Subject: Twin-motor FPV aircraft for our dealers

Hello,

We sell radio-controlled aircraft through specialist dealers. Their customers now ask for a twin-motor fixed-wing aircraft for FPV flying, ready to fly, that stays up long enough to film a valley and still fits in a family car. We expect to sell 3,000 a year. It sits in the middle of our price range, so cost matters, but not ahead of endurance.

Pilots buy by wingspan, and this one belongs in the 1,500 mm class. We want 1,900 g ready to fly, without payload, and up to 1 kg of payload on top. One charge should give an hour of cruise at about 130 W. The dealers' chargers serve 14.4 V packs, so please keep to that voltage.

With the wings off, no piece may be longer than 1,150 mm. The wings, with all their wiring, must go on and come off at the field without tools.

Pilots launch by hand, or roll off a smooth strip when heavily loaded, and land on short grass. With full payload the aircraft must stand a 4 g pull-up. It spends its life in strong sun.

The nose must take the common 19 mm wide micro camera, which is held by M2 screws in its sides. Nothing that turns may show in the picture. Towards dusk the pilot's friends must be able to tell the left wing from the right.

Owners break things, and dealers will stock spares, so use standard electronics and let one spare serve several places where you can.

Regards,
Product manager

The designer's answer:

**What the brief means in numbers**

The aircraft is worked out at 3.2 kg: 2.2 kg flying mass, which is above the target (see the check), and 1 kg payload.

- Pull-up: 3.2 kg × 9.81 × 4 = 126 N of lift.
- Landing on one wheel at 3 g: 94 N.
- Top speed: 127 mm propeller pitch × 16,000 rpm = 34 m/s, which gives about 690 Pa on the control surfaces.
- Energy: 130 W for an hour is 130 Wh.

Positions below are measured aft from the nose datum.

**1. High wing, with a motor on each side**

The propellers are 203 mm across. On a low wing their tips would reach the ground unless the aircraft had long legs. On a high wing they clear it by about 55 mm with one wheel half buried in the belly.

The motors sit 200 mm from the centre, which leaves about 48 mm between blade tip and fuselage. At 160 mm the gap would be about 9 mm. The propellers turn about 200 mm behind the camera, so they stay out of the picture. They turn in opposite senses, so their torques cancel.

The wing area is about 0.26 m². At a lift coefficient of 1.2 the stall comes at 11 m/s empty and 13 m/s with full payload. Heavy loads therefore go off the strip. The tailplane, 0.054 m² on an arm of about 0.54 m, gives a tail volume of about 0.65.

**2. Moulded foam, with stiff parts where loads enter**

A built-up wooden airframe needs too many hours at 3,000 a year, and a laminated shell costs too much for a middle price. Bead-moulded foam gives the finished shape in one shot and survives grass.

The fuselage wall is 6.5 mm, stiffened by two carbon longerons and a keel strip. Trailing edges are 3 mm, the least that the mould fills. Plywood trays and frames take the screws. I size the aircraft in a 150 g/l grade; a 50 g/l grade is the way to save mass.

**3. Wings that part 70 mm from the centre**

A one-piece wing is 1,500 mm long and breaks the 1,150 mm limit. Split at the fuselage, each wing is under 700 mm.

- **Bending:** a carbon tube, 12 × 10 mm and 760 mm long, slides through both roots. Half the lift, 63 N, acts 340 mm out: 21 N·m over a section modulus of 88 mm³ is about 240 MPa. Carbon tube with lengthwise fibres bears 600 MPa or more; the order must name that lay-up.
- **Twist:** an 8 mm pin in each root sets the incidence. The glass-fibre sleeve runs out to 464 mm, beside the aileron, and brings its twist back to the root.
- **Pull-out:** bolts would need a tool. Two sprung hooks snap in instead. Their tabs under the wing are pinched towards each other to let go.
- **Wiring:** a connector with two 40 A contacts and five signal contacts mates as the wing slides home. It carries 27 A at full power.

**4. Energy and balance**

Four cells in series give 14.4 V. One string of 5 Ah holds 72 Wh, about half an hour. Two strings hold 144 Wh and weigh 580 g. A third would add about 290 g.

The pack can be strapped down with its middle from 161 to 260 mm, to bring the mass centre to between 341 and 356 mm with either foam grade. The payload straps are centred at 341 mm, so a load hardly shifts the balance. With its middle behind about 215 mm the pack covers the front payload strap, which limits the payload in the lighter foam.

**5. Power units**

Each 2212 outrunner drives its propeller directly. It gives 0.13 N·m continuously and 0.2 N·m for 10 s. At 16,000 rpm the peak is 335 W; at 60% static efficiency that is about 15 N of thrust each. The pair gives 30 N against 22 N of weight empty and 31 N fully loaded.

Left alone, the propellers would draw 75 A from a full pack. The flight controller holds them to 54 A for 10 s and 28 A after that, below the 60 A rating of plug and fuse. Should it fail to, each speed controller still limits its own motor to 27 A. With about 2 A for the electronics the fuse then carries 56 A, only 7% under its rating; if it blew in flight, all control would end. Its hold in a hot fuselage must be checked on the maker's curve, and the current limits lowered to suit. A scoop under each cowl sends air past the motor and speed controller to a vent under the wing.

**6. Control surfaces**

Five equal 9 g servos give 0.07 N·m lasting and 0.2 N·m peak. The servo arm is 15 mm long, and the ball on the horn lies 19 to 23 mm below the hinge, so 30° at the servo gives roughly 20° at the surface.

An aileron of 0.013 m² and 41 mm chord, with a hinge coefficient of 0.2, needs about 0.07 N·m at 34 m/s. The servo gives it 0.07 × 23 / 15 = 0.11 N·m continuously. Hinges are polyester film, with no pins to align in foam.

**7. Ground gear**

Three legs would cost mass and drag. One 36 mm belly wheel and a 25 mm tail wheel are enough, with a skid under each wing tip for parking. The main wheel's housing is tabbed into the plywood battery tray, so a landing does not load the foam alone. The 3 mm axle sees about 90 MPa at 94 N.

**8. Nose, lamps and outer plastics**

The nose is a separate shell on three screws, so a broken one is a cheap spare. The video transmitter stands on the plywood frame behind it, clear of the plastic. The wing tips carry a red lamp on the left and a green one on the right, under clear polycarbonate. These face up and forward, and from directly below the foam hides them. The same board therefore sits a second time in each wing's underside, 605 mm from the centre, sunk about 1.8 mm; its coat of clear silicone isn't in the model yet. The recess ends 4.15 mm from the board's middle, so the light leaves up to about 65° from straight down. Most outer mouldings are ASA, which keeps its strength in sunlight better than ABS.

**How it is made**

- Fuselage, wings, covers, hatches, tail and control surfaces: bead-moulded foam, with rooms and slots open to one side so that the mould can form them.
- Ribs, hooks, catches, cowls, wheel hubs, horns and nose: injection moulded, with draft and thin, even walls. Firewalls and propellers are glass-filled nylon.
- Trays, tail seat and nose frame: laser-cut plywood. Motor crosses: laser-cut aluminium.
- Hinges, lids and keepers: die-cut sheet.
- Antenna mast: laser-sintered nylon, because its bore is too long and slim for a core pin.
- Bought: motors, speed controllers, servos, battery, electronics, connectors, carbon and glass-fibre sections, and screws.

**Order of assembly**

1. Lay carbon strips, wheels, loaded trays, tail seat, body sleeve and harness in the fuselage halves, and glue them together.
2. Fit the nose frame with its transmitter, the body ribs with their connectors, and the nose.
3. Slide in the tail joiner and push in the tail servos' plugs, then fit tailplane halves and fin. Two M3 screws from below hold all three.
4. Fit pack, hatches and joiner.
5. In each wing, glue sleeve, spar, lamps, servo and root rib. Wire and try the speed controller, glue on the cover, then fit motor, cowl and propeller.
6. Push the wings home.

For service, the hatches open by hand, each cowl comes off with two screws once spinner and propeller are off, and the pack's plug is the only main switch.

**Check against the brief**

- Span 1,500 mm: met.
- 1,900 g: missed. The estimate in 150 g/l foam is about 2,180 g. The foam must go to a lighter grade, towards 50 g/l, which saves up to 100 g a litre; outer spar and payload place have to be worked out again for it.
- 1 kg payload and 4 g: to be tested. The joiner holds on paper with lengthwise fibres; the foam outboard of it and the tray's shelves need a load test.
- One hour at 130 W: to be tested. It uses 130 of 144 Wh, a thin reserve; launch, climb and an ageing pack still have to go into the sum.
- 14.4 V: met.
- Longest piece: met, about 1,020 mm with the tail on.
- Wings without tools: met, wiring included.
- Hand launch, strip and grass: to be tested. The blades pass 48 mm from the fuselage, so in a hand launch the flight controller starts the motors only 0.5 s after it has felt the throw begin. The arm's swing, 1 m up to 8 m/s, takes 0.25 s of that. In the other 0.25 s the aircraft gets 2 m away and sinks 0.3 m at most. At 8 m/s it is still below its 11 m/s stall, so how far it sinks before the motors make up the speed has to be worked out.
- Camera fit, and nothing that turns in the picture: met, with 19.3 mm between the cheeks for 19 mm, and the propellers behind the lens. Whether the edge of the nose's opening shows with a wide lens is to be tested.
- Left and right lamps: not shown yet. From below, where the friends stand, the lower lamps show once the aircraft is about 25° above the horizon. Their brightness must be set; the view at dusk and from the side is to be tested.
- Sun: to be tested on the foam and on the polyester hinges, which need a UV-stabilised grade.
- Shared spares: met for servos, motors and tail ribs, among others. Wings, propellers and propeller adapters are handed. The electronics are standard, but for the servo hub and lamp boards, which dealers must stock as our own spares.
- Price: not costed; quotes at 3,000 a year are needed.

Weak spots:

- The step down to 28 A after 10 s depends on the flight controller alone; without it the motors overheat and the fuse may blow. The speed controllers need a time limit of their own.
- The pack has no protection board, because one could cut the controls in flight. Whether the dealers' chargers balance the cells must be asked.
- On a right-hand thread, drag would tend to undo the right propeller's nut. The right motor's collet adapter therefore has a left-hand thread, which is one more spare to stock. Both nuts get thread lock.
- The speed controllers lie behind glued covers, which need a screwed hatch there for repairs.
- A hard side load on the fin can press its rear post into the plywood seat; this is to be tested, and the post given a wider foot if the wood yields.
- Parked, the aircraft leans about 9° onto a skid, and more than about 9° of down elevator then touches the ground. Until deeper skids are drawn, controls are tried with the wings level.

Next step; the model that follows doesn't have this change yet, and it holds up the release: lighter foam, with a load test.

design.py (build123d, millimetres) builds the pieces and their assembly, and ends with product, the parts list, where each made piece names the folder of its shop programs. Its other words: bodies: what moves as one, the first standing still; joins: how the copies of a body hold; joints: a tree, each at 0 in the pose drawn; stops: copies that meet at the end of a range; loops: pins that close a linkage; rolls: how it runs on the floor; springs: their two ends; cables: drawn only; order: each copy with the way it comes from, and how far; show: about six seconds of the product at work; along: threaded on before the wire is fixed; yearly: how many are made in a year; spec: the ratings, loads, sizes and flows of such a product; drives: what moves each axis; tools: tool points with their payload; balances: it walks, flies, swims or balances. Part 1 of 4:

FILE: design.py
"""XFly a twin-motor FPV aeroplane of moulded foam, ready to fly."""

import math
from functools import cache
from typing import NamedTuple

from build123d import *


# Airframe: x toward the left wing tip, y aft from the round nose's tip, z up.
SIDES = (1, -1)  # left, right
FAR = 1200
DRAFT = 1
EDGE = 3  # trailing edges, the least that the foam mould fills
SEAM = 0.3

# Fuselage rows: y, half width, heights of chine, crest and keel, half width of the sole
BODY = [(82, 43, 90, 130, 55, 18), (130, 52, 87, 150, 45, 23), (190, 56, 85, 162, 38, 26), (250, 58, 83, 168, 34, 28), (300, 58, 82, 168, 32, 28), (400, 58, 80, 165, 31, 28),
        (500, 56, 79, 155, 31, 27), (600, 51, 77, 139, 33, 24), (700, 42, 75, 122, 37, 20), (800, 32, 73, 110, 42, 16), (900, 22, 73, 98, 48, 11), (984, 7, 75, 85, 65, 3)]
NOSE_SEAM = BODY[0][0]
BODY_WALL, ROOM_END = 6.5, 892
LONGERON, LONGERON_SECTION = ((320, 130), (880, 87)), (1, 3)  # y and z of its ends
KEEL, KEEL_SECTION, STRIP_DEPTH = (340, 845), (6, 1), 5.5  # the strips lie this far under the skin
CROWN = 2.5  # fullness of the arch above the chine
# The wheel fairings have rows of the same kind
MAIN_FAIRING = [(250, 30, 44, 50, 38, 12), (266, 43, 49, 57, 26, 12), (285, 46, 52, 60, 15, 11), (305, 44, 49, 57, 12, 11), (330, 37, 42, 50, 17, 9), (372, 10, 36, 40, 33, 4)]
TAIL_FAIRING = [(880, 5, 51, 55, 48, 2), (893, 12, 52, 58, 37, 6), (906, 14, 52, 60, 31, 9), (920, 12, 54, 62, 38, 6), (940, 4, 61, 66, 57, 2)]


class Wheel(NamedTuple):
    y: float
    z: float
    d: float
    width: float
    hub: float
    axle: float
    axle_length: float


MAIN_WHEEL = Wheel(305, 20, 36, 11, 22, 3, 20)
TAIL_WHEEL = Wheel(906, 38, 25, 7, 14, 2, 12)
WHEELS = (MAIN_WHEEL, TAIL_WHEEL)
WHEEL_PLAY, WELL_PLAY, CHEEK_T, TAIL_CHEEK_W = 0.3, 1.5, 1.2, 6
HOUSING_TAB = (15, 8)  # from the axle, and length, of the main wheel housing's two tabs in the battery tray

# Wing: origin at the root's leading edge. Rows: x, leading edge, trailing edge, thickness
WING = Location((0, 287, 147), (-3, 0, 0))
CAMBER = 0.26  # as a share of the thickness
ROOT = (0, 200, 25)
JOINT_X, WING_RIB, BODY_RIB = 70, 14, 18
WING_ROWS = [(JOINT_X + WING_RIB, *ROOT), (360, 8, 191, 23), (620, 15, 171, 19)]
WING_TIP = [WING_ROWS[-1], (650, 20, 168, 18), (680, 33, 165, 16), (705, 55, 162, 13), (725, 84, 159, 10), (740, 118, 157, 6), (750, 147, 156, 3)]
WING_STUB = [(8, -9, 214, 25.6), (34, -9, 214, 25.6), (45, -2, 205, 25.3), (JOINT_X - BODY_RIB, *ROOT)]
RIB_FACE, RIB_WALL, TENON = 2, 1.2, 2.4
RIB_HOLLOW, TENON_END = 0.975, 0.8  # as shares of the chord
JOINER, JOINER_D, JOINER_LENGTH = (55, 5.5), 12, 760
SLEEVE_D, SLEEVE_WALL, SLEEVE_END = 13.2, 0.5, 464  # it runs on past the joiner, and takes the aileron's twist to the root rib
JOINER_STOP = (12.1, 8)  # a plug in each wing's sleeve keeps the joiner centred
PIN, PIN_D, PIN_LENGTH = (146, 4), 8, 7
HOOKS = [(31, 3.5, 1), (126, 4.5, -1)]  # y, z, and the way in which each is pushed to let go
HOOK_HEAD, HOOK_H, HOOK_HEAD_T = 13, 6, 3
HOOK_TRAVEL, HOOK_STEM, HOOK_SLOT = 2.5, 8, (14, 6.5)
RAMP, HEAD_RAMP, RIB_RAMP = 30, 1.4, 1  # degrees to the push on every latch, and how far the ramps on head and rib move a hook
HOOK_FRONT, HOOK_BACK, HOOK_BODY_H, HOOK_LUG = -12, 6, 8.4, 1.5
HOOK_TAB, HOOK_TAB_AT, HOOK_PAD, HOOK_TAB_DROP, HOOK_PLATE = 5.5, 1.25, (13, 4.8), 17, 2.5
HOOK_SPRING = (0.45, 5, 14, 26)  # wire, outer diameter, coils, free length
HOOK_ROOM = HOOK_BACK + HOOK_TRAVEL - HOOK_FRONT
HOOK_MIDDLE, HOOK_SPRING_LENGTH = HOOK_FRONT + HOOK_ROOM / 2, HOOK_ROOM - HOOK_LUG
SHEET, SHEET_CORNER = 1, 1  # of the lids and keepers that the latches slide on
HOOK_LID = (HOOK_ROOM + 1.8, HOOK_BODY_H + 2.4)
HOOK_DEPTH = WING_RIB - TENON - SHEET - 0.1
PLUG, PLUG_FLANGE, PLUG_HOLES, PLUG_BACK = (86, 6), (39.1, 12.5, 0.8), 33.3, (27.5, 10.7)  # D-subminiature 7W2, shell size A
PLUG_SEAT, PLUG_POLE, PLUG_CUPS = 4, 8.2, 8
COVER = [(0, 20), (396, 20), (396, 43), (470, 43), (470, 124), (356, 124), (356, 154), (0, 154)]  # a glued cover closes the sleeve's bed and the bays
# Bays between wing and cover: from and to x, from and to y
BAYS = [(JOINT_X, 262, 66, 119), (268, 366, 66, 119), (372, 464, 66, 119), (90, 220, 124, 150), (226, 352, 124, 150), (90, 172, 24, 42), (228, 392, 24, 42)]
BAY_SKIN = 4.2
SPAR, SPAR_SECTION = ((400, 39), (650, 39)), (1, 6)
LEAD_Y, GROOVE_W = 80, 3
LAMP_GROOVE = [(475, LEAD_Y), (500, 58), (669, 52)]
LENS, LENS_T, LENS_FLOOR, LENS_LEDGE = [(657, 10), (712, 10), (712, 50), (660, 60)], 1.6, 0.5, 3.4
LAMP_AT, LAMP, LAMP_PADS_X = (672, 44), (15, 8, 1), -5  # the board has pads at both ends, plated through
LOW_LAMP_AT = (605, 54.3, -2.7)  # the back of a second board, which looks down from under the lamp's groove
SKID_AT, SKID = (712, 139, -1.2), (40, 22, 16, 1.1)  # length, width, depth, wall
VENT_AT, VENT, VENT_SLOT = (167, 85, -4.2), (18, 34, 1.2), (7, 24)
ESC, ESC_PAD, ESC_PADS_APART = (48, 25, 9), (7, 5, 3.5), (38, 17)
ESC_NEST, ESC_NEST_Z = 8, 7  # the blocks round its corners

# Nacelle rows: y, half width, bottom, top
MOTOR_X, MOTOR_Z = 200, 7
COWL_R = 23
NACELLE = [(2, COWL_R, MOTOR_Z - COWL_R, MOTOR_Z + COWL_R), (25, 23, -17, 28), (50, 21, -17, 24), (75, 17, -14, 19), (104, 8, -3, 11)]
SCOOP_R, SCOOP_DROP, SCOOP_LENGTH = 13, 13.5, 28
CHIN = [(2, SCOOP_R, MOTOR_Z - SCOOP_DROP - SCOOP_R, MOTOR_Z - SCOOP_DROP + SCOOP_R), (25, 13, -21, 5), (50, 12, -19.5, 3), (72, 6, -12, -2)]
BLISTER = [(30, 6, -21.5, -14), (41, 7, -24, -14), (56, 3, -18, -15)]  # it turns fresh air into the duct
FIREWALL_T, SPIGOT, SPIGOT_DEPTH, FIREWALL_BORE = 2.5, 28.8, 8, 26
CROSS_T, CROSS_R, CROSS_ARM = 2, 17, 5.6
MOTOR_D, MOTOR_H, MOTOR_SHAFT, MOTOR_HOLES = 27.7, 25, 3.17, (16, 19)  # 2212 outrunner, M3 holes 16 and 19 apart
MOTOR_SEAT, SHAFT_OUT = FIREWALL_T + CROSS_T, 11
COLLET_BORE, DRIVER_T, COLLET_R, COLLET_LENGTH = 10, 4, 3.4, 26
DRIVER_SEAT = MOTOR_SEAT + MOTOR_H + SHAFT_OUT - COLLET_BORE  # the collet is pushed on until it stands on the shaft's end
BACKPLATE_SEAT, BACKPLATE_T, BACKPLATE_STEP = DRIVER_SEAT + DRIVER_T, 3, 1.2
PROP_SEAT, PROP_HUB, PROP_HUB_D, PROP_SHAFT = BACKPLATE_SEAT + BACKPLATE_T, 9, 13, 5
PROP_BORE, PROP_PITCH, PROP_ROOT_ANGLE, BLADE_Z = 5.1, 127, 32, 4.7
# Blade rows: radius, leading edge, trailing edge, thickness
BLADE = [(4, -4, 4, 3.8), (16, -6, 7, 3.5), (30, -8.5, 9.5, 2.8), (48, -9.5, 11, 2.1), (70, -7.5, 9.5, 1.6), (88, -4, 7, 1.2), (101.5, 1, 4.5, 0.9)]
PROP_ANGLES = (12, 21)
SPINNER_R, SPINNER_LENGTH, SPINNER_TIP, SPINNER_WALL, SPINNER_SLOT = 16, 34, 3.8, 1.3, (15, 12)
SPINNER_SEAT, SPINNER_SCREW_SEAT = BACKPLATE_SEAT + BACKPLATE_STEP + 0.2, 28  # it is clamped to the stud, and its rim is only centred
SPINNER_GAP = 2
COWL_LENGTH, COWL_NOSE_R, COWL_BAND, COWL_WALL, COWL_SCREW, COWL_HOLE = BACKPLATE_SEAT - SPINNER_GAP, 16.6, 11, 1.2, 7, 2.4
PILOT = 1.7  # for 2.2 thread-forming screws

# Tail: origin at the tailplane's leading edge. The fin's rows run upward.
TAIL = Location((0, 827, 78), (-1.5, 0, 0))
FIN = TAIL * Location((0, 0, 0), (0, 90, 0))
TAIL_JOINT, TAIL_RIB_T, TAIL_RIB_END = 43, 2.2, 86
TAIL_ROOT = (0, 141, 16)
TAIL_STUB = [(3, -9, 144, 16.4), (TAIL_JOINT, *TAIL_ROOT)]
TAIL_ROWS = [(TAIL_JOINT + TAIL_RIB_T, *TAIL_ROOT), (170, 37, 146, 11)]
TAIL_TIP = [TAIL_ROWS[-1], (195, 50, 146, 10), (215, 73, 147, 8), (228, 104, 147, 5), (236, 139, 148, 3)]
FIN_ROWS = [(6, -37, 144, 18), (161, 104, 205, 10)]
FIN_TIP = [FIN_ROWS[-1], (170, 114, 209, 9), (176, 127, 212, 7), (180, 152, 214, 3.5)]
FIN_SEAT = Location((0, -18, 27.5), (-6, 0, 0))
TAIL_JOINER_Y, TAIL_JOINER_D, TAIL_JOINER_LENGTH = 72, 5, 190
TAIL_LEAD_Y, TAIL_LEAD_D, TAIL_LEAD_WAY = 47, 11, (6.2, 8)  # the way behind a socket is narrower than it, and leaves it two shoulders
FIN_LEAD_Y, FIN_JOINT, FIN_BED = 56, 19, 13  # the mouth of the rudder servo's socket, and the underside of the foam round it
PLUG_OUT, SLACK = 7, (27, 9)  # of a servo plug from its socket; length and depth of the loop in its lead
TAIL_RIB_HOLES = [(TAIL_JOINER_Y, TAIL_JOINER_D + 0.1), (TAIL_LEAD_Y, TAIL_LEAD_D)]
TONGUE_W, TONGUE_T = 14, 2.6
POST_D, POST_BORE, POST_LENGTH, POST_THREAD, POST_GROOVES, POST_GROOVE = 5, 5.05, 45, 10, (33, 39), (2, 4.2)
POST_CHAMFER = 0.3
POSTS = [(25, TONGUE_T), (101, -TONGUE_T)]  # y and foot of the fin's posts
TAIL_SEAT = [(12, 25), (112, 11.5)]  # y, half width
TAIL_WASHER, TAIL_SCREW_WAY = (7, 1.9, 0.5), 7.6  # outside, wall and thickness of an M3 washer, and the driver's way up to it


class Control(NamedTuple):
    rows: tuple
    camber: float
    inner: tuple  # ends of the hinge line
    outer: tuple
    span: tuple  # ends of the moving surface
    horn_x: float
    servo_z: float
    rod: float  # from the servo's arm to the ball
    tape: float


AILERON = Control(tuple(WING_ROWS + WING_TIP[1:]), CAMBER, (364, 146), (682, 128), (364, 682), 523, 1.5, 47, 310)
ELEVATOR = Control(tuple(TAIL_ROWS + TAIL_TIP[1:]), 0, (48, 91), (200, 104), (48, 260), 102, -2.7, 47, 150)
RUDDER = Control(tuple(FIN_ROWS + FIN_TIP[1:]), 0, (28, 116), (166, 176), (28, 200), 53, -2.9, 60, 140)
CONTROLS = [(WING, 1, AILERON), (WING, -1, AILERON), (TAIL, 1, ELEVATOR), (TAIL, -1, ELEVATOR), (FIN, -1, RUDDER)]
THROW, BEVEL, HINGE_GAP, END_GAP = 20, 14, 0.75, 1.5
TAPE_W, TAPE_T, TAPE_SINK, TAPE_CORNER = 12, 0.075, 0.5, 1
AILERON_STRIP, AILERON_STRIP_SECTION, AILERON_STRIP_Y = 270, (1, 3), 23
SERVO, SERVO_AXIS, SERVO_EARS, SERVO_HOLES = (22.8, 12.2, 22.7), 6.1, (32.3, 2.5), 27.8  # micro servo of the 9 g class
SERVO_TOP, SERVO_EAR_Z, SERVO_ARM, ARM_T = 7.5, 14.3, 15, 1.5
SERVO_PLUG, SERVO_SOCKET = (8, 2.7, 14), (9.6, 4, 14)  # three ways, 2.54 apart
HORN_REACH, HORN_T, HORN_BASE, HORN_SETBACK, HORN_SPIKE = 12, 1.6, (15, 16, 1.2), 5, (10, 3)
ROD_D, ROD_BEND, ROD_JOG, ROD_TOE, ROD_THREAD = 1.4, 1.6, 2.4, 4, 8
BALL_D, BALL_W, LINK_LENGTH, LINK_GRIP = 4.8, 5, 16, 7
BALL_X = (HORN_T + BALL_W) / 2


class Hatch(NamedTuple):
    seat: Location  # at the front edge
    length: float
    width: float
    mouth: float  # width of the opening under it
    dish: float  # how far its catch is sunk


BATTERY_HATCH = Hatch(Location((0, 100, 122)), 174, 120, 56, 4)
EQUIPMENT_HATCH = Hatch(Location((0, 456, 148), (-9.5, 0, 0)), 150, 68, 56, 0)
HATCHES = (BATTERY_HATCH, EQUIPMENT_HATCH)
HATCH_CORNER, HATCH_LIP, HATCH_TONGUE = 5, 4, (22, 6)
CATCH, CATCH_WALL, BOLT, BOLT_TRAVEL, BOLT_BITE = (9, 32, 5.7), 1.3, (6, 22, 4), 3, 2
DISH = (20, 46)
KNOB_Y, KNOB, KNOB_STEM, KNOB_HEIGHT = -8, (11, 14, 2.4), (9.6, 6), 5.5
KNOB_PEG = (7, 3.4)
KEEPER, KEEPER_PAD = (16, 9), 4
CATCH_SPRING = (0.35, 3.2, 10, 14)
CATCH_SPRING_LENGTH = CATCH[1] - CATCH_WALL - BOLT[1] + BOLT_BITE

# Camera nose rows: y, half width and height of the deck, of the chine and of the sole, and how far the sides bulge
NOSE = [(54, 20, 124, 35, 93, 15, 65, 1.5), (24, 19, 116, 22, 97, 12, 80, 0)]
NOSE_FACE = [(40, 122), (25, 97), (31, 72)]
NOSE_WALL, NOSE_FLANGE, NOSE_HOLE, NOSE_WELL = 1.5, 2.5, 2.4, 4.4
DECK_WINDOW = (31, 44, 69)  # width, front, rear
NOSE_SCREWS = [(32, 101), (-32, 101), (0, 67)]
CAMERA_AT, CAMERA, CAMERA_SCREW = (0, 44, 91), 19, 6.5  # 19 mm micro camera with M2 side screws
CAMERA_CHEEK, CAMERA_HOLE = 1.7, 2.3
GILL_AT, GILL_LENGTH, GILL_SLOPE = (29.2, 59.5, 109.5), 10, 64  # a blind step, since a slit would leave feather edges
VTX_AT, VTX = (0, 62, 105), (30, 12, 32)
VTX_HOLES, VTX_THREAD, VTX_SPACER = 20, 5, (4, 2.2, 14)  # M2 on a 20 square; it stands on the nose frame, clear of the nose
VTX_SCREWS = [(sx * VTX_HOLES / 2, VTX_AT[2] + sz * VTX_HOLES / 2) for sx in SIDES for sz in SIDES]
MAST_AT, MAST_LEAN, MAST_D, MAST_LENGTH, MAST_SOCKET = (0, 76.5, 131), 19, 7, 58, 8
MAST_HOLE, MAST_BORE, ANTENNA_D, ANTENNA_LENGTH = 7.3, 4, 3.6, 63

PLY, THIN_PLY, TRAY_Z, FRAME_INSET = 3, 2, 72, 4
BATTERY_TRAY = [(88, 28), (130, 38), (190, 44), (250, 47), (398, 48.5)]  # y, half width
EQUIPMENT_TRAY = [(450, 48), (500, 47), (586, 43.5)]
TRAYS, SHELF = ((BATTERY_TRAY, PLY), (EQUIPMENT_TRAY, THIN_PLY)), 8  # each edge is let into the wall, and lies on a moulded shelf this wide
BALANCE_Y = 341  # a quarter of the mean chord; the aircraft flies with its mass centre from here to 356
# The pack is strapped down wherever it gives that balance, from y = 161 to 260: in front in foam of 150 g/l, at the rear in foam of 50 g/l
BATTERY, BATTERY_Y = (44, 145, 44), 161  # eight 21700 cells, two by two by two
MIDI_FUSE = (12, 8, 41)
STRAP_PITCH, STRAP_W, STRAP_T, STRAP_SLOT = 72, 20, 1, 3
PACK_SLOTS = [BATTERY_Y + (k - 0.5) * STRAP_PITCH for k in range(3)]
PAYLOAD_SLOTS = [BALANCE_Y + side * STRAP_PITCH / 2 for side in SIDES]  # under the wing, where a load leaves the balance as it is
XT60, XT60_POLE, XT60_FLANGE, XT60_HOLES, XT60_BACK = (8.2, 16, 16), 3.6, (12, 34, 2), 25, 6
XT60_AT, PILLAR = (32, 233), (6, 3.2, 20)  # beside the pack, in the open hatch
XT60_SCREWS = [(XT60_AT[0], XT60_AT[1] + side * XT60_HOLES / 2) for side in SIDES]
SPACER, STACK_SPACER = (6, 3.2, 4), (6, 3.2, 6)
BOARD_T, BOARD_CORNER, LAMP_CORNER = 1.6, 3, 1
BOARD_Z = TRAY_Z + SPACER[2]
HUB, HUB_HOLES, HUB_Y = (52, 44), (44, 36), 532
HUB_PLUGS = {"controller": (0, -16), "wings": (0, -7), "supply": (-17, 2), "left elevator": (12.5, 16), "right elevator": (-12.5, 16), "rudder": (0, 16)}
MODULE, CONTROLLER, STACK_HOLES, STACK_Y = (40, 50), 38, (30.5, 30.5), 478  # the flight controller stands on the power module
CONTROLLER_Z = BOARD_Z + BOARD_T + STACK_SPACER[2]
HUB_SCREWS, STACK_SCREWS = ([(sx * w / 2, y + sy * l / 2) for sx in SIDES for sy in SIDES] for (w, l), y in ((HUB_HOLES, HUB_Y), (STACK_HOLES, STACK_Y)))
WING_FUSE_AT = (33, 481)
FUSE, FUSE_AT = (8, 12, 3.2), (-23, 480, TRAY_Z - THIN_PLY - 3.2)
GPS, GPS_AT = (22, 22, 8), (12, 573)
RECEIVER, RECEIVER_AT = (13, 22, 4), (-14, 573)

WHEELBASE, WHEEL_RISE = TAIL_WHEEL.y - MAIN_WHEEL.y, TAIL_WHEEL.z - MAIN_WHEEL.z
PITCH = math.degrees(math.atan2(WHEEL_RISE, WHEELBASE) + math.asin((MAIN_WHEEL.d - TAIL_WHEEL.d) / 2 / math.hypot(WHEELBASE, WHEEL_RISE)))
STANCE = Location((0, MAIN_WHEEL.y, MAIN_WHEEL.d / 2), (-PITCH, 0, 0)) * Location((0, -MAIN_WHEEL.y, -MAIN_WHEEL.z))
AIR = Location()
ON_BASE = (Align.CENTER, Align.CENTER, Align.MIN)


# ---------------------------------------------------------------- curves and lofts

def tan(degrees):
    return math.tan(math.radians(degrees))


def block(x0, x1, y0, y1, z0, z1):
    return Solid.make_box(x1 - x0, y1 - y0, z1 - z0, Plane((x0, y0, z0)))


def bar(start, end, d):
    way = Vector(end) - Vector(start)
    return Solid.make_cylinder(d / 2, way.length, Plane(start, z_dir=way))


def across(x):
    return Plane.YZ.offset(x)


def row_at(rows, at):
    """The row at this value of the first column, on curves that pass through the given rows and never overshoot them."""
    steps = [b[0] - a[0] for a, b in zip(rows, rows[1:])]
    rates = [[(v - u) / h for u, v in zip(a, b)] for a, b, h in zip(rows, rows[1:], steps)]
    slopes = [rates[0], *([2 * p * q / (p + q) if p * q > 0 else 0 for p, q in zip(a, b)] for a, b in zip(rates, rates[1:])), rates[-1]]
    k = max([0] + [i for i in range(len(steps)) if rows[i][0] <= at])
    h = steps[k]
    t = (at - rows[k][0]) / h
    return [(1 + 2 * t) * (1 - t) ** 2 * a + t * (1 - t) ** 2 * h * p + t * t * (3 - 2 * t) * b + t * t * (t - 1) * h * q for a, b, p, q in zip(rows[k], rows[k + 1], slopes[k], slopes[k + 1])]


def even(rows, count, start=None, end=None):
    start, end = start or rows[0][0], end or rows[-1][0]
    return [row_at(rows, start + (end - start) * i / (count - 1)) for i in range(count)]


def curve(points, tangents=None):
    return Edge.make_spline([Vector(p) for p in points], tangents and [Vector(t) for t in tangents], parameters=list(range(len(points))), scale=False)


def body_edges(y, half, chine, crest, keel, sole, inset=0):
    """The arch above the chine and the chamfered tub below it."""
    half, crest, keel, sole = half - inset * 1.1, crest - inset, keel + inset, sole - inset * 0.4
    quarter = [(half * math.cos(a) ** (2 / CROWN), chine + (crest - chine) * math.sin(a) ** (2 / CROWN)) for a in map(math.radians, (0, 14, 32, 52, 73))]
    depth = chine - keel
    side = [(half - (half - sole) * across, chine - depth * down) for across, down in ((0, 0), (0.28, 0.36), (0.6, 0.7), (1, 0.93))]
    arch = [(x, y, z) for x, z in quarter] + [(0, y, crest)] + [(-x, y, z) for x, z in quarter[::-1]]
    tub = [(-x, y, z) for x, z in side] + [(0, y, keel)] + [(x, y, z) for x, z in side[::-1]]
    return [curve(arch), curve(tub)]


def pod(rows, x=0):
    """A faired body along y, of oval sections."""
    sections = []
    for y, half, low, high in even(rows, 9):
        quarter = [(math.cos(a), math.sin(a)) for a in (k * math.pi / 6 for k in range(12))]
        points = [Vector(x + half * c, y, (low + high) / 2 + (high - low) / 2 * s) for c, s in quarter]
        sections.append(Wire([Edge.make_spline(points, periodic=True, parameters=list(range(13)))]))
    return Solid.make_loft(sections)


def foil_z(share, thick, camber, side, edge=EDGE):
    """Height of the upper (1) or lower (-1) skin at a share of the chord: NACA four-digit thickness on a mean line."""
    half = 5 * thick * (0.2969 * share ** 0.5 - 0.126 * share - 0.3516 * share ** 2 + 0.2843 * share ** 3 - 0.1036 * share ** 4)
    return camber * thick * 5.7 * share * (1 - share) * (1 - 0.7 * share) + side * (half + edge / 2 * share)


def foil(x, lead, trail, thick, camber=0.0, inset=0.0, end=1.0, edge=EDGE, slope=0.0):
    """An aerofoil across x, drawn in by inset, and cut off at a share of the chord. slope shears it about y = 0."""
    edges, ends = [], []
    for side in SIDES:
        points = []
        for k in range(9):
            share = (k / 8) ** 2 * end
            y = lead + (trail - lead) * share + inset * (1 - k / 4)
            points.append(Vector(x, y, foil_z(share, thick, camber, side, edge) - side * inset * min(k / 2, 1) - slope * y))
        edges.append(curve(points, [(0, 0, side * (thick * 0.186 - inset / 2)), (points[-1] - points[-2]) * 1.07]))
        ends.append(points[-1])
    return Wire([*edges, Edge.make_line(*ends)])


def tip_loft(tip, camber, inset=0.0, end=None):
    return Solid.make_loft([foil(*row, camber, inset) for row in even(tip, 13, end=end)])


def panel(rows, tip, camber):
    """A straight-tapered panel and its rounded tip."""
    return Solid.make_loft([foil(*row, camber) for row in rows], ruled=True).fuse(tip_loft(tip, camber))


def root_loft(x0, inset0, x1, inset1, end=1.0):
    return Solid.make_loft([foil(x0, *ROOT, CAMBER, inset0, end), foil(x1, *ROOT, CAMBER, inset1, end)], ruled=True)


def groove(start, end, width, top, overrun=0):
    """A straight slot from below, up to the height top."""
    with BuildPart() as slot:
        with BuildSketch(Plane.XY.offset(top)):
            with Locations(Location((Vector(start) + Vector(end)) / 2, math.degrees(math.atan2(end[1] - start[1], end[0] - start[0])))):
                Rectangle(math.dist(start, end) + overrun, width)
        extrude(amount=-30)
    return slot.part


def other_hand(piece):
    with BuildPart() as mirrored:
        add(piece)
        mirror(about=Plane.YZ, mode=Mode.REPLACE)
    return mirrored.part


# ---------------------------------------------------------------- control surfaces

def skin_z(control, x, y, side):
    a, b = next(pair for pair in zip(control.rows, control.rows[1:]) if x <= pair[1][0])
    _, lead, trail, thick = (u + (v - u) * (x - a[0]) / (b[0] - a[0]) for u, v in zip(a, b))
    return foil_z((y - lead) / (trail - lead), thick, control.camber, side)


def hinge_line(control):
    return [Vector(*end, skin_z(control, *end, 1) - TAPE_SINK) for end in (control.inner, control.outer)]


def hinge(control):
    """On the hinge line at the horn: x along the line, y aft, and the linkage below."""
    a, b = hinge_line(control)
    along = (b - a).normalized()
    return Plane(a + (b - a) * ((control.horn_x - a.X) / (b.X - a.X)), along, Vector(0, 0, 1) - along * along.Z).location


def tape_seat(control):
    """The middle of the hinge line, tilted as the skin is there."""
    middle = sum(hinge_line(control), Vector()) / 2
    fall = math.degrees(math.atan2(skin_z(control, middle.X, middle.Y + 1, 1) - skin_z(control, middle.X, middle.Y - 1, 1), 2))
    return Location(middle) * Location((0, 0, 0), tuple(hinge(control).orientation)) * Location((0, 0, 0), (fall, 0, 0))


def horn_seat(control):
    """Height, from the hinge line, of the flat that the horn's base lies on."""
    heel = (hinge(control) * Location((0, HORN_SETBACK + HORN_BASE[0], 0))).position
    return skin_z(control, heel.X, heel.Y, -1) + SEAM - hinge(control).position.Z


def linkage(control):
    """In the hinge's frame: the servo's axis at its arm, the hole in that arm, and the ball on the horn."""
    ball = Vector(BALL_X, 0, horn_seat(control) - HORN_REACH)
    height = control.servo_z - hinge(control).position.Z
    hole = Vector(BALL_X - ROD_JOG, -math.sqrt(control.rod ** 2 - (height - SERVO_ARM - ball.Z) ** 2), height - SERVO_ARM)
    return hole + Vector(0, 0, SERVO_ARM), hole, ball


def servo_foot(control):
    """Where the lead leaves the case."""
    return (hinge(control) * Location(linkage(control)[0] - Vector(SERVO_TOP + SERVO[2], 0, 0))).position


def behind_hinge(control, moving):
    """The room of the moving surface, or the larger one that it leaves in the fixed panel."""
    way = 1 if moving else -1
    x0, x1 = control.span[0] - END_GAP * (not moving), control.span[1] + END_GAP * (not moving)
    with BuildPart() as room:
        with BuildSketch(Plane.YZ):
            Polygon((way * HINGE_GAP, 0), (way * (HINGE_GAP + 30 * tan(BEVEL)), -30), (200, -30), (200, 20), (way * HINGE_GAP, 20), align=None)
        extrude(amount=400, both=True)
    return room.part.moved(hinge(control)) & block(x0, x1, -FAR, FAR, -50, 50)


def tape_rebate(control):
    return block(-control.tape / 2 - SEAM, control.tape / 2 + SEAM, -TAPE_W / 2 - SEAM, TAPE_W / 2 + SEAM, 0, 5).moved(tape_seat(control))


def servo_pocket(control):
    """Open to the underside, for the case, its ears and the swing of the arm. The case's long end lies forward."""
    axis = linkage(control)[0]
    length, width, height = SERVO
    middle = SERVO_AXIS - length / 2
    with BuildPart() as pocket:
        with BuildSketch(Plane.XY.offset(width / 2)):
            with Locations((-SERVO_TOP - height / 2, middle)):
                Rectangle(height + 0.1, length + 0.1)
            with Locations((-SERVO_EAR_Z + SERVO_EARS[1] / 2, middle)):
                Rectangle(SERVO_EARS[1] + 0.4, SERVO_EARS[0] + 0.4)
            with Locations((-2, -2)):
                Rectangle(12, 20)
        extrude(amount=-30)
    return pocket.part.moved(hinge(control) * Location(axis))


def horn_pocket(control):
    length, width, _ = HORN_BASE
    with BuildPart() as pocket:
        with BuildSketch():
            with Locations((0, length / 2 - 3)):
                Rectangle(width + SEAM, length + 6 + SEAM)
        extrude(amount=-10)
        with BuildSketch():
            with Locations((0, length / 2)):
                Rectangle(HORN_T + 0.1, HORN_SPIKE[0] + SEAM)
        extrude(amount=HORN_SPIKE[1] + 0.1)
    return pocket.part.moved(hinge(control) * Location((0, HORN_SETBACK, horn_seat(control))))


def aileron_strip_seat():
    """Under the middle of the aileron's stiffener."""
    along = (Vector(AILERON.inner) + Vector(AILERON.outer)) / 2
    ends = [Vector(x, y + AILERON_STRIP_Y, skin_z(AILERON, x, y + AILERON_STRIP_Y, -1)) for x, y in (AILERON.inner, AILERON.outer)]
    way = (ends[1] - ends[0]).normalized()
    return Plane((along.X, along.Y + AILERON_STRIP_Y, skin_z(AILERON, along.X, along.Y + AILERON_STRIP_Y, -1)), way, Vector(0, 0, 1) - way * way.Z).location


def control_surface(skin, control, *slots):
    with BuildPart() as surface:
        add(skin)
        add(behind_hinge(control, True), mode=Mode.INTERSECT)
        add([tape_rebate(control), horn_pocket(control), *slots], mode=Mode.SUBTRACT)
    return surface.part


def aileron_strip_groove():
    thick, high = AILERON_STRIP_SECTION
    return groove((-AILERON_STRIP / 2, 0), (AILERON_STRIP / 2, 0), thick + 0.1, high, 2 * SEAM).moved(aileron_strip_seat())


@cache
def make_left_aileron():
    return control_surface(wing_panel(), AILERON, aileron_strip_groove())


def make_right_aileron():
    return other_hand(make_left_aileron())


@cache
def make_left_elevator():
    return control_surface(tail_panel(), ELEVATOR)


def make_right_elevator():
    return other_hand(make_left_elevator())


def make_rudder():
    return other_hand(control_surface(fin_panel(), RUDDER))


def hinge_tape(control):
    with BuildPart() as tape:
        with BuildSketch():
            RectangleRounded(control.tape, TAPE_W, TAPE_CORNER)
        extrude(amount=TAPE_T)
    return tape.part


def make_aileron_hinge():
    return hinge_tape(AILERON)


def make_elevator_hinge():
    return hinge_tape(ELEVATOR)


def make_rudder_hinge():
    return hinge_tape(RUDDER)


def make_horn():
    """x aft from the hinge line, z toward the hinge from the top of the base."""
    length, width, thick = HORN_BASE
    middle = HORN_SETBACK + length / 2
    with BuildPart() as horn:
        with BuildSketch(Plane.XZ):
            Polygon((HORN_SETBACK + 0.5, -0.5), (-2.2, 2 - HORN_REACH), (2, -2.2 - HORN_REACH), (middle, -4.5), (HORN_SETBACK + length - 0.5, -thick), (HORN_SETBACK + length - 0.5, -0.5), align=None)
            with Locations((0, -HORN_REACH)):
                Circle(3.2)
                Circle(1.05, mode=Mode.SUBTRACT)
            with Locations((middle, HORN_SPIKE[1] / 2 - 0.3)):
                Rectangle(HORN_SPIKE[0], HORN_SPIKE[1] + 0.6)
        extrude(amount=HORN_T / 2, both=True)
        with BuildSketch(Plane.XZ):
            with Locations((middle, -thick / 2)):
                Rectangle(length, thick)
        extrude(amount=width / 2, both=True, taper=DRAFT * 0.7)
    return horn.part


def pushrod(control):
    """Along x from the Z-bend, whose middle leg is the z axis."""
    end = control.rod - LINK_LENGTH + LINK_GRIP
    with BuildPart() as rod:
        with BuildLine(Plane.XZ) as path:
            FilletPolyline((-ROD_TOE - ROD_BEND, -ROD_JOG), (0, -ROD_JOG), (0, ROD_JOG), (end, ROD_JOG), radius=ROD_BEND)
        with BuildSketch(Plane((end, 0, ROD_JOG), z_dir=(1, 0, 0))):
            Circle(ROD_D / 2)
        sweep(path=path.wire())
        with BuildSketch(Plane((end, 0, ROD_JOG), z_dir=(1, 0, 0))):
            Circle(1.6 / 2)  # M1.6, rolled
        extrude(amount=-ROD_THREAD)
    return rod.part


def make_pushrod():
    return pushrod(AILERON)


def make_rudder_pushrod():
    return pushrod(RUDDER)


# ---------------------------------------------------------------- wing

@cache
def wing_panel():
    return panel(WING_ROWS, WING_TIP, CAMBER)


def lens_prism(inset, floor=LENS_FLOOR):
    with BuildPart() as prism:
        with BuildSketch(Plane.XY.offset(floor)):
            Polygon(*LENS, align=None)
            offset(amount=-inset, kind=Kind.INTERSECTION)
        extrude(amount=30)
    return prism.part


def under_lens(depth):
    return tip_loft(WING_TIP, CAMBER, depth, end=LENS[1][0] + 8)


@cache
def wing_blank():
    """The panel with its nacelle, chin and blister, and the tenon that the root rib is glued over."""
    with BuildPart() as blank:
        add(wing_panel())
        add(root_loft(JOINT_X + WING_RIB - TENON, RIB_WALL + 0.15, JOINT_X + WING_RIB, RIB_WALL + 0.1, TENON_END))
        for rows in (NACELLE, CHIN, BLISTER):
            add(pod(rows, MOTOR_X))
    return blank.part


@cache
def wing_skin():
    """What the upper mould half forms: the blank with the rebates for hinge and lens, and the lamp's well."""
    with BuildPart() as skin:
        add(wing_blank())
        add(tape_rebate(AILERON), mode=Mode.SUBTRACT)
        add(lens_prism(0) - (under_lens(LENS_T) - lens_prism(LENS_LEDGE, 0)), mode=Mode.SUBTRACT)
    return skin.part


def cover_room(play):
    with BuildPart() as room:
        with BuildSketch() as outline:
            Polygon(*COVER, align=None)
            fillet(outline.vertices(), 5)
            with Locations((MOTOR_X, COVER[0][1] / 2)):
                Rectangle(2 * COWL_R + 4, COVER[0][1] + 10)
            offset(amount=play / 2, kind=Kind.INTERSECTION)
        extrude(amount=-30)
    return room.part


def spigot_seat():
    """For the firewall's spigot."""
    with BuildPart() as seat:
        with BuildSketch(Plane.XZ.offset(-NACELLE[0][0] - SPIGOT_DEPTH - SEAM)):
            with Locations((MOTOR_X, MOTOR_Z)):
                RectangleRounded(SPIGOT + 0.1, SPIGOT + 0.1, 2.4)
        extrude(amount=15)
    return seat.part


def sleeve_bed():
    return bar((JOINT_X, *JOINER), (SLEEVE_END + SEAM, *JOINER), SLEEVE_D + 0.1)


def spar_top():
    (x0, y), (x1, _) = SPAR
    return skin_z(AILERON, x1, y, -1) + SPAR_SECTION[1]


def bay(x0, x1, y0, y1, side):
    """Its part in the wing (1) or in the cover (-1)."""
    with BuildPart() as room:
        with BuildSketch(across(x0)):
            Polygon((y0, -side), (y1, -side), *[(y, skin_z(AILERON, x1, y, side) - side * BAY_SKIN) for y in (y1, (y0 + y1) / 2, y0)], align=None)
        extrude(amount=x1 - x0, dir=(1, 0, 0))
    return room.part


@cache
def wing_hollows():
    """What the lower mould half forms, all open to the underside."""
    with BuildPart() as hollows:
        add(cover_room(SEAM))
        add([sleeve_bed(), spigot_seat()])
        add(groove((JOINT_X, JOINER[0]), (SLEEVE_END + SEAM, JOINER[0]), SLEEVE_D + 0.1, JOINER[1]) & block(0, FAR, 0, FAR, -1, 30))
        add([bay(*limits, 1) for limits in BAYS])
        with BuildSketch(Plane.XY.offset(ESC_NEST_Z)):  # the speed controller's nest
            with Locations(VENT_AT[:2]):
                with GridLocations(*ESC[:2], 2, 2):
                    Rectangle(ESC_NEST, ESC_NEST)
        extrude(amount=ESC[2], mode=Mode.SUBTRACT)
        with BuildSketch():
            with Locations(VENT_AT[:2]):
                Rectangle(ESC[0] + 0.1, ESC[1] + 0.1)
        extrude(amount=ESC_PAD[2] + ESC[2])
        add(block(MOTOR_X - 12, MOTOR_X + 12, NACELLE[0][0] + 1, JOINER[0] - 11, -1, MOTOR_Z + 10))  # air duct behind the motor
        add(groove((JOINT_X + 20, LEAD_Y), (servo_foot(AILERON).X + 2, LEAD_Y), 2 * GROOVE_W, 4))
        add(groove(*LAMP_GROOVE[:2], GROOVE_W, 3, GROOVE_W))
        add(groove(*LAMP_GROOVE[1:], GROOVE_W, -0.5))
        add(groove((LAMP_GROOVE[2][0] - 7, LAMP_GROOVE[2][1]), LAMP_GROOVE[2], GROOVE_W + 1, LENS_FLOOR + 1, 1))
        with BuildSketch(Plane.XY.offset(LOW_LAMP_AT[2])):  # the lower lamp's recess
            with Locations(LOW_LAMP_AT[:2]):
                Rectangle(LAMP[0] + SEAM, LAMP[1] + SEAM)
        extrude(amount=-30)
        add(groove((SPAR[0][0] - SEAM, SPAR[0][1]), (SPAR[1][0] + SEAM, SPAR[1][1]), SPAR_SECTION[0] + 0.1, spar_top()))
        add(servo_pocket(AILERON))
        add(behind_hinge(AILERON, False))
        with BuildSketch(Plane(SKID_AT)):
            Ellipse(SKID[1] / 2 + SEAM, SKID[0] / 2 + SEAM)
        extrude(amount=-10)
    return hollows.part


@cache
def make_left_wing():
    with BuildPart() as wing:
        add(wing_skin())
        add(wing_hollows(), mode=Mode.SUBTRACT)
    return wing.part


def make_right_wing():
    return other_hand(make_left_wing())


@cache
def cover_skin():
    """The cover's outside, with the flat for the vent frame, and four pads that hold the speed controller in its nest and let the air pass under it."""
    with BuildPart() as skin:
        add(wing_blank())
        add(cover_room(0) & block(JOINT_X + WING_RIB + 0.1, FAR, -FAR, FAR, -30, 1), mode=Mode.INTERSECT)
        with BuildSketch(Plane(VENT_AT)):
            RectangleRounded(VENT[0] + SEAM, VENT[1] + 1, 2)
        extrude(amount=-10, mode=Mode.SUBTRACT)
        with BuildSketch():
            with Locations(VENT_AT[:2]):
                with GridLocations(*ESC_PADS_APART, 2, 2):
                    RectangleRounded(*ESC_PAD[:2], 1.5)
        extrude(amount=ESC_PAD[2], taper=3 * DRAFT)
    return skin.part


@cache
def cover_hollows():
    """The bays' floors, beds for spigot and sleeve, and the cooling air's duct, inlet and outlets."""
    with BuildPart() as hollows:
        add([bay(x0, x1, y0, y1, -1) for x0, x1, y0, y1 in BAYS if y0 < LEAD_Y])
        add(block(VENT_AT[0] - ESC[0] / 2 - 2, MOTOR_X, JOINER[0], FAR, -10, 10), mode=Mode.SUBTRACT)
        add([spigot_seat(), sleeve_bed()])
        with BuildSketch(Plane.YZ.offset(MOTOR_X)):
            Polygon((5, 1), (5, -7), (20, -13), (50, -13), (66, -9.5), (84, -4), (84, 1), align=None)
        extrude(amount=8, both=True)
        with BuildSketch(Plane.XY.offset(1)):
            with Locations((MOTOR_X, 76)):
                SlotOverall(20, 12, rotation=90)
            with Locations((MOTOR_X, 35)):
                SlotOverall(14, 6, rotation=90)
            with Locations(VENT_AT[:2]):
                RectangleRounded(VENT_SLOT[0] + 2 * VENT[2] + 0.1, VENT_SLOT[1] + 2 * VENT[2] + 0.1, 2)
        extrude(amount=-30)
    return hollows.part


@cache
def make_left_wing_cover():
    with BuildPart() as cover:
        add(cover_skin())
        add(cover_hollows(), mode=Mode.SUBTRACT)
    return cover.part


def make_right_wing_cover():
    return other_hand(make_left_wing_cover())


@cache
def make_left_lens():
    with BuildPart() as lens:
        add(tip_loft(WING_TIP, CAMBER))
        add(lens_prism(0.1), mode=Mode.INTERSECT)
        add(under_lens(LENS_T), mode=Mode.SUBTRACT)
    return lens.part


def make_right_lens():
    return other_hand(make_left_lens())


def skid_body(inset):
    """An egg along x, whose axis lies 1 above the base."""
    length, width, depth, _ = SKID
    with BuildPart() as egg:
        with BuildSketch(Plane.XY.offset(1)):
            Ellipse(length / 2 - inset, depth + 1 - inset)
            split(bisect_by=Plane.XZ, keep=Keep.TOP)
        revolve(axis=Axis((0, 0, 1), (1, 0, 0)))
        scale(by=(1, (width / 2 - inset) / (depth + 1 - inset), 1))
    return egg.part


def make_tip_skid():
    with BuildPart() as skid:
        add(skid_body(0))
        add(skid_body(SKID[3]), mode=Mode.SUBTRACT)
        split(bisect_by=Plane.XY, keep=Keep.BOTTOM)
    return skid.part


def make_vent_frame():
    with BuildPart() as frame:
        with BuildSketch():
            RectangleRounded(*VENT[:2], 2)
        extrude(amount=-VENT[2])
        with BuildSketch():
            RectangleRounded(VENT_SLOT[0] + 2 * VENT[2], VENT_SLOT[1] + 2 * VENT[2], 2)
        extrude(amount=2.8, taper=DRAFT)
        with BuildSketch(Plane.XY.offset(-VENT[2])):
            RectangleRounded(VENT_SLOT[0] + 0.2, VENT_SLOT[1] + 0.2, 1)
        extrude(amount=VENT[2] + 2.8, taper=DRAFT, mode=Mode.SUBTRACT)
    return frame.part


def tube(d, wall, length):
    with BuildPart() as part:
        with BuildSketch():
            Circle(d / 2)
            Circle(d / 2 - wall, mode=Mode.SUBTRACT)
        extrude(amount=length)
    return part.part


WING_SLEEVE_LENGTH = SLEEVE_END - JOINT_X - RIB_FACE
BODY_SLEEVE_LENGTH = 2 * (JOINT_X - RIB_FACE)


def make_joiner_stop():
    with BuildPart() as stop:
        Cylinder(JOINER_STOP[0] / 2, JOINER_STOP[1], align=ON_BASE)
    return stop.part


def sheet_plate(size):
    with BuildPart() as plate:
        with BuildSketch():
            RectangleRounded(*size[:2], SHEET_CORNER)
        extrude(amount=SHEET)
    return plate.part


# ---------------------------------------------------------------- wing joint

def rib_cup(depth):
    """A cap of the root's section, x from its face: it takes the sleeve in a collar and the connector in a recess."""
    lean = depth * tan(DRAFT)
    with BuildPart() as rib:
        add(root_loft(0, lean, depth, 0))
        add(root_loft(RIB_FACE, RIB_WALL + lean, depth + 0.1, RIB_WALL, RIB_HOLLOW), mode=Mode.SUBTRACT)
        with BuildSketch(across(RIB_FACE)):
            with Locations(JOINER):
                Circle(SLEEVE_D / 2 + 1.3)
        extrude(amount=6, taper=DRAFT)
        with BuildSketch(across(RIB_FACE + 6)):
            with Locations(JOINER):
                Circle(SLEEVE_D / 2 + 0.14)
        extrude(amount=-6, taper=DRAFT * 0.7, mode=Mode.SUBTRACT)
        with BuildSketch(across(RIB_FACE)):
            with Locations(PLUG):
                RectangleRounded(PLUG_FLANGE[0] + 3.6, PLUG_FLANGE[1] + 3.6, 2)
        extrude(amount=PLUG_SEAT - RIB_FACE + 1.6, taper=DRAFT)
        with BuildSketch(across(PLUG_SEAT + 1.6)):
            with Locations(PLUG):
                with GridLocations(PLUG_HOLES, 0, 2, 1):
                    Circle(2.3)
        extrude(amount=5.2, taper=DRAFT)
        with BuildSketch(across(0)):
            with Locations(PLUG):
                RectangleRounded(PLUG_FLANGE[0] + 0.8, PLUG_FLANGE[1] + 0.8, 0.8)
        extrude(amount=PLUG_SEAT, taper=DRAFT, mode=Mode.SUBTRACT)
        with BuildSketch(across(PLUG_SEAT)):
            with Locations(PLUG):
                RectangleRounded(PLUG_BACK[0] + 0.5, PLUG_BACK[1] + 0.5, 1)
                with GridLocations(PLUG_HOLES, 0, 2, 1):
                    Circle(PILOT / 2)
        extrude(amount=8, mode=Mode.SUBTRACT)
        with BuildSketch(across(0)):
            with Locations(JOINER):
                Circle(JOINER_D / 2 + 0.15)
        extrude(amount=RIB_FACE, mode=Mode.SUBTRACT)
        with BuildSketch(across(0)):
            with Locations(JOINER):
                Circle(JOINER_D / 2 + 0.95)
        extrude(amount=0.8, taper=45, mode=Mode.SUBTRACT)
    return rib.part


def tab_notch(y, z, way):
    """Under a hook, open toward the rib's rim, for the travel of its tab."""
    with BuildPart() as notch:
        with BuildSketch(across(WING_RIB + 1)):
            with Locations((y + way * (HOOK_TAB_AT + HOOK_TRAVEL / 2), z - 10)):
                Rectangle(HOOK_TAB + HOOK_TRAVEL + 1.1, 14)
        extrude(amount=RIB_FACE - WING_RIB - 1, taper=DRAFT)
    return notch.part

@cache
def make_left_wing_rib():
    """Each hook runs in a pocket of its own, which a lid closes."""
    rise = HOOK_DEPTH - RIB_FACE
    spread = 2 * rise * tan(DRAFT * 0.7)
    with BuildPart() as rib:
        add(rib_cup(WING_RIB))
        for y, z, way in HOOKS:
            middle = (y + way * HOOK_MIDDLE, z)
            with BuildSketch(across(RIB_FACE)):
                with Locations(middle):
                    Rectangle(HOOK_LID[0] + 2.5, HOOK_BODY_H + 3)
            extrude(amount=rise + SHEET, taper=DRAFT * 0.7)
            with BuildSketch(across(HOOK_DEPTH)):
                with Locations(middle):
                    Rectangle(HOOK_LID[0] + 0.2, HOOK_BODY_H + 3)
            extrude(amount=SHEET, mode=Mode.SUBTRACT)
            with BuildSketch(across(HOOK_DEPTH)):
                with Locations(middle):
                    Rectangle(HOOK_ROOM + spread, HOOK_BODY_H + 0.3 + spread)
            extrude(amount=-rise, taper=DRAFT * 0.7, mode=Mode.SUBTRACT)
            with BuildSketch(across(0)):
                with Locations((y - way * HOOK_TRAVEL / 2, z)):
                    SlotOverall(HOOK_SLOT[0] + HOOK_TRAVEL, HOOK_SLOT[1])
            extrude(amount=RIB_FACE, mode=Mode.SUBTRACT)
            add(tab_notch(y, z, way), mode=Mode.SUBTRACT)
        with BuildSketch(across(0)):
            with Locations(PIN):
                Circle(PIN_D / 2)
        extrude(amount=-PIN_LENGTH, taper=DRAFT)
        chamfer(rib.edges().group_by(Axis.X)[0], 0.5)
        with BuildSketch(across(-PIN_LENGTH)):
            with Locations(PIN):
                Circle(PIN_D / 2 - 1.6)
        extrude(amount=PIN_LENGTH, taper=DRAFT, mode=Mode.SUBTRACT)
    return rib.part


def make_right_wing_rib():
    return other_hand(make_left_wing_rib())


@cache
def make_right_body_rib():
    with BuildPart() as rib:
        add(rib_cup(BODY_RIB))
        with BuildSketch(across(RIB_FACE)):
            with Locations(PIN):
                Circle(PIN_D / 2 + 1.3)
        extrude(amount=3, taper=DRAFT)
        with BuildSketch(across(RIB_FACE + 3)):
            with Locations(PIN):
                Circle(PIN_D / 2 + 0.18)
        extrude(amount=-RIB_FACE - 3, taper=DRAFT * 0.7, mode=Mode.SUBTRACT)
        for y, z, way in HOOKS:
            with BuildSketch(across(0)):
                with Locations((y, z)):
                    SlotOverall(*HOOK_SLOT)
                with Locations((y, z + HOOK_H + 0.7)):
                    SlotOverall(10, 1.3)
            extrude(amount=RIB_FACE, mode=Mode.SUBTRACT)
            with BuildSketch(across(0)):  # the ramp that pushes the hook aside as the wing goes on
                with Locations((y - way * (HOOK_SLOT[0] - HOOK_SLOT[1]) / 2, z)):
                    Circle(HOOK_SLOT[1] / 2 + RIB_RAMP)
            extrude(amount=RIB_FACE, taper=RAMP, mode=Mode.SUBTRACT)
    return rib.part


def make_left_body_rib():
    return other_hand(make_right_body_rib())


def hook_head(x0, x1, part=0):
    """The oval head's outline between two heights: all of it, its stem (1) or its overhang (-1)."""
    with BuildPart() as head:
        with BuildSketch(across(x0)):
            with Locations((-HOOK_TRAVEL, 0)):
                SlotOverall(HOOK_HEAD, HOOK_H)
            if part:
                with Locations((HOOK_HEAD / 2 - HOOK_TRAVEL - HOOK_STEM + part * 10, 0)):
                    Rectangle(20, 20, mode=Mode.INTERSECT)
        extrude(amount=x1 - x0)
    return head.part


HOOK_FOOT, HOOK_CATCH = RIB_FACE + 0.1, -RIB_FACE - 0.25


@cache
def make_wing_hook_a():
    """x from the joint's plane into the wing, y the way that it lets go. The window under the head lets the core form the catch."""
    back, foot = HOOK_FOOT + HOOK_PLATE, HOOK_CATCH - HOOK_HEAD_T + HEAD_RAMP / tan(RAMP)
    with BuildPart() as hook:
        with BuildSketch(across(foot)):
            with Locations((-HOOK_TRAVEL, 0)):
                SlotOverall(HOOK_HEAD, HOOK_H)
        with BuildSketch(across(HOOK_CATCH - HOOK_HEAD_T)):
            with Locations((HEAD_RAMP / 4 - HOOK_TRAVEL, 0)):
                SlotOverall(HOOK_HEAD - 1.5 * HEAD_RAMP, HOOK_H - HEAD_RAMP)
        loft(ruled=True)
        add(hook_head(foot, HOOK_CATCH))
        add(hook_head(HOOK_CATCH, HOOK_FOOT, 1))
        with BuildSketch(across(HOOK_FOOT)):
            with Locations(((HOOK_FRONT + HOOK_BACK) / 2, 0)):
                Rectangle(HOOK_BACK - HOOK_FRONT, HOOK_BODY_H)
            with Locations((HOOK_TAB_AT, -HOOK_TAB_DROP / 2)):
                RectangleRounded(HOOK_TAB, HOOK_TAB_DROP, 2)
            with Locations((HOOK_TAB_AT + HOOK_TAB / 2, -HOOK_TAB_DROP)):
                RectangleRounded(*HOOK_PAD, 2, align=(Align.MAX, Align.MIN))
        extrude(amount=HOOK_PLATE)
        with BuildSketch(across(back)):
            with Locations(((HOOK_FRONT + HOOK_BACK) / 2, 0)):
                Rectangle(HOOK_BACK - HOOK_FRONT, HOOK_BODY_H)
            with Locations(((HOOK_FRONT + HOOK_BACK) / 2 + HOOK_LUG, 0)):
                Rectangle(HOOK_BACK - HOOK_FRONT, HOOK_H + 0.1, mode=Mode.SUBTRACT)
        extrude(amount=HOOK_DEPTH - 0.2 - back, taper=DRAFT * 0.6)
        add(hook_head(HOOK_FOOT, back, -1), mode=Mode.SUBTRACT)
        with BuildSketch(across(back)):  # the stem is cored
            with Locations(((HOOK_HEAD - HOOK_STEM) / 2 - HOOK_TRAVEL, 0)):
                SlotOverall(HOOK_STEM - 3.6, HOOK_H - 3.6)
        extrude(amount=HOOK_CATCH - back, taper=DRAFT, mode=Mode.SUBTRACT)
    return hook.part


def make_wing_hook_b():
    return other_hand(make_wing_hook_a())


def make_hook_lid():
    return sheet_plate(HOOK_LID)


def make_hook_spring():
    return tube(HOOK_SPRING[1], HOOK_SPRING[0], HOOK_SPRING_LENGTH)


# ---------------------------------------------------------------- power unit: z forward along the shaft, x up

CROSS_HOLES = [(CROSS_R * math.cos(a), CROSS_R * math.sin(a)) for a in map(math.radians, range(45, 360, 90))]
MOTOR_SCREWS = [(x * MOTOR_HOLES[k % 2] / 2 / CROSS_R, y * MOTOR_HOLES[k % 2] / 2 / CROSS_R) for k, (x, y) in enumerate(CROSS_HOLES)]
EAR, EAR_TOP = (7, 4.5), COWL_SCREW + 3.5
COWL_SCREW_R = COWL_R - COWL_SCREW * tan(DRAFT)


def firewall_blank():
    radius = COWL_R - COWL_WALL - 0.15
    with BuildPart() as firewall:
        with BuildSketch(Plane.XY.offset(FIREWALL_T)):
            with GridLocations(0, 2 * radius, 1, 2):
                Rectangle(EAR[0], 2 * EAR[1])
        extrude(amount=EAR_TOP - FIREWALL_T, taper=DRAFT)
        Cylinder(radius + 1, FIREWALL_T, align=ON_BASE)
        Cone(radius, radius - EAR_TOP * tan(DRAFT), EAR_TOP, align=ON_BASE, mode=Mode.INTERSECT)
        with BuildSketch():
            RectangleRounded(SPIGOT, SPIGOT, 2.4)
        extrude(amount=-SPIGOT_DEPTH, taper=DRAFT * 0.7)
        with BuildSketch(Plane.XY.offset(-SPIGOT_DEPTH)):
            Circle(FIREWALL_BORE / 2 + 0.1)
        extrude(amount=SPIGOT_DEPTH + FIREWALL_T, taper=DRAFT * 0.7, mode=Mode.SUBTRACT)
        with Locations(*[(x, y, FIREWALL_T) for x, y in CROSS_HOLES]):
            Hole(PILOT / 2, SPIGOT_DEPTH + FIREWALL_T)
    return firewall.part


def make_firewall():
    with BuildPart() as firewall:
        add(firewall_blank())
        add(bar((0, -COWL_R, COWL_SCREW), (0, COWL_R, COWL_SCREW), PILOT), mode=Mode.SUBTRACT)
    return firewall.part


def cross_outline():
    with BuildSketch() as outline:
        for angle in (45, 135):
            SlotCenterToCenter(2 * CROSS_R, CROSS_ARM + 1, rotation=angle)
        Circle(7.5)
        with Locations(*MOTOR_SCREWS):
            Circle(1.6, mode=Mode.SUBTRACT)
        with Locations(*CROSS_HOLES):
            Circle(1.2, mode=Mode.SUBTRACT)
        Circle(3.5, mode=Mode.SUBTRACT)
    return outline.sketch


def make_motor_cross():
    with BuildPart() as cross:
        extrude(cross_outline(), amount=CROSS_T)
    return cross.part


def cowl_body(inset, past=0.0):
    """The cowl's outside with its chin scoop, or the room within, which runs past both ends."""
    band, mouth = (COWL_R - inset - COWL_BAND * tan(DRAFT), COWL_BAND), (COWL_NOSE_R - inset * 1.1, COWL_LENGTH)
    with BuildPart() as body:
        with BuildSketch(Plane.XZ):
            with BuildLine():
                Polyline(mouth, (mouth[0] - 1, COWL_LENGTH + past), (0, COWL_LENGTH + past), (0, -past), (COWL_R - inset + past * tan(DRAFT), -past), band)
                TangentArc(band, mouth, tangent=(-tan(5), 1))
            make_face()
        revolve(axis=Axis.Z)
        with BuildSketch(Plane.XY.offset(-past)):
            with Locations((-SCOOP_DROP, 0)):
                Circle(SCOOP_R - inset)
        extrude(amount=SCOOP_LENGTH + past * 1.1, taper=DRAFT)
    return body.part


def make_cowl():
    with BuildPart() as cowl:
        add(cowl_body(0))
        add(cowl_body(COWL_WALL, 1), mode=Mode.SUBTRACT)
        add(bar((0, -COWL_R - 1, COWL_SCREW), (0, COWL_R + 1, COWL_SCREW), COWL_HOLE), mode=Mode.SUBTRACT)
    return cowl.part


def blade_slope(radius):
    return min(PROP_PITCH / (2 * math.pi * radius), tan(PROP_ROOT_ANGLE))


def blade_rows():
    """Radius, and the edges as seen along the shaft, with the thickness along it."""
    return [(r, lead / (k := math.hypot(1, blade_slope(r))), trail / k, thick * k) for r, lead, trail, thick in even(BLADE, 14)]


@cache
def make_right_propeller():
    """8 x 5 inch. The leading edge of the blade on +x lies toward -y."""
    blade = Solid.make_loft([foil(r, lead, trail, thick - 0.25, 0.15, edge=0.85, slope=blade_slope(r)) for r, lead, trail, thick in blade_rows()])
    with BuildPart() as propeller:
        with BuildSketch(Plane.XY.offset(PROP_HUB / 2)):
            Circle(PROP_HUB_D / 2)
        extrude(amount=PROP_HUB / 2, both=True, taper=DRAFT)
        with Locations((0, 0, BLADE_Z)):
            with PolarLocations(0, 2):
                add(blade)
        Hole(PROP_BORE / 2, 2 * PROP_HUB)
    return propeller.part


def make_left_propeller():
    return other_hand(make_right_propeller())


def make_backplate():
    with BuildPart() as plate:
        Cylinder(SPINNER_R, BACKPLATE_STEP, align=ON_BASE)
        Cylinder(SPINNER_R - SPINNER_WALL - 0.25, BACKPLATE_T, align=ON_BASE)
        chamfer(plate.edges().group_by(Axis.Z)[-1], 0.4)
        Hole(PROP_BORE / 2, 2 * BACKPLATE_T)
    return plate.part


def spinner_body(inset, top, past=0.0):
    """The ogive, or the room within it, up to the height top."""
    foot, tip = (SPINNER_R - inset + past * tan(4), -past), (SPINNER_TIP - inset, SPINNER_LENGTH)
    with BuildPart() as body:
        with BuildSketch(Plane.XZ):
            with BuildLine():
                Polyline(tip, (0, SPINNER_LENGTH), (0, -past), foot)
                TangentArc(foot, tip, tangent=(-tan(4), 1))
            make_face()
            with Locations((0, top)):
                Rectangle(SPINNER_R, SPINNER_LENGTH, align=Align.MIN, mode=Mode.SUBTRACT)
        revolve(axis=Axis.Z)
    return body.part


def spinner_room():
    """The inside, round the boss that the screw's head is sunk in."""
    with BuildPart() as room:
        add(spinner_body(SPINNER_WALL, SPINNER_SCREW_SEAT + 2, 1))
        with BuildSketch(Plane.XY.offset(SPINNER_SCREW_SEAT + 3)):
            Circle(3.4)
        extrude(amount=-3 - SPINNER_WALL, taper=DRAFT, mode=Mode.SUBTRACT)
        with BuildSketch(Plane.XY.offset(SPINNER_SCREW_SEAT)):  # it stands on the collet's stud
            Circle(PROP_SHAFT / 2)
        extrude(amount=DRIVER_SEAT + COLLET_LENGTH - SPINNER_SEAT - SPINNER_SCREW_SEAT, taper=DRAFT, mode=Mode.SUBTRACT)
    return room.part


def blade_slots():
    width, height = SPINNER_SLOT
    with BuildPart() as slots:
        with BuildSketch(Plane.YZ) as outline:
            Polygon((width / 2 + 0.3, -1), (width / 2 - 0.3, height), (0.3 - width / 2, height), (-width / 2 - 0.3, -1), align=None)
            fillet(outline.vertices().group_by(Axis.Y)[-1], 2)
        extrude(amount=SPINNER_R + 2, both=True)
    return slots.part
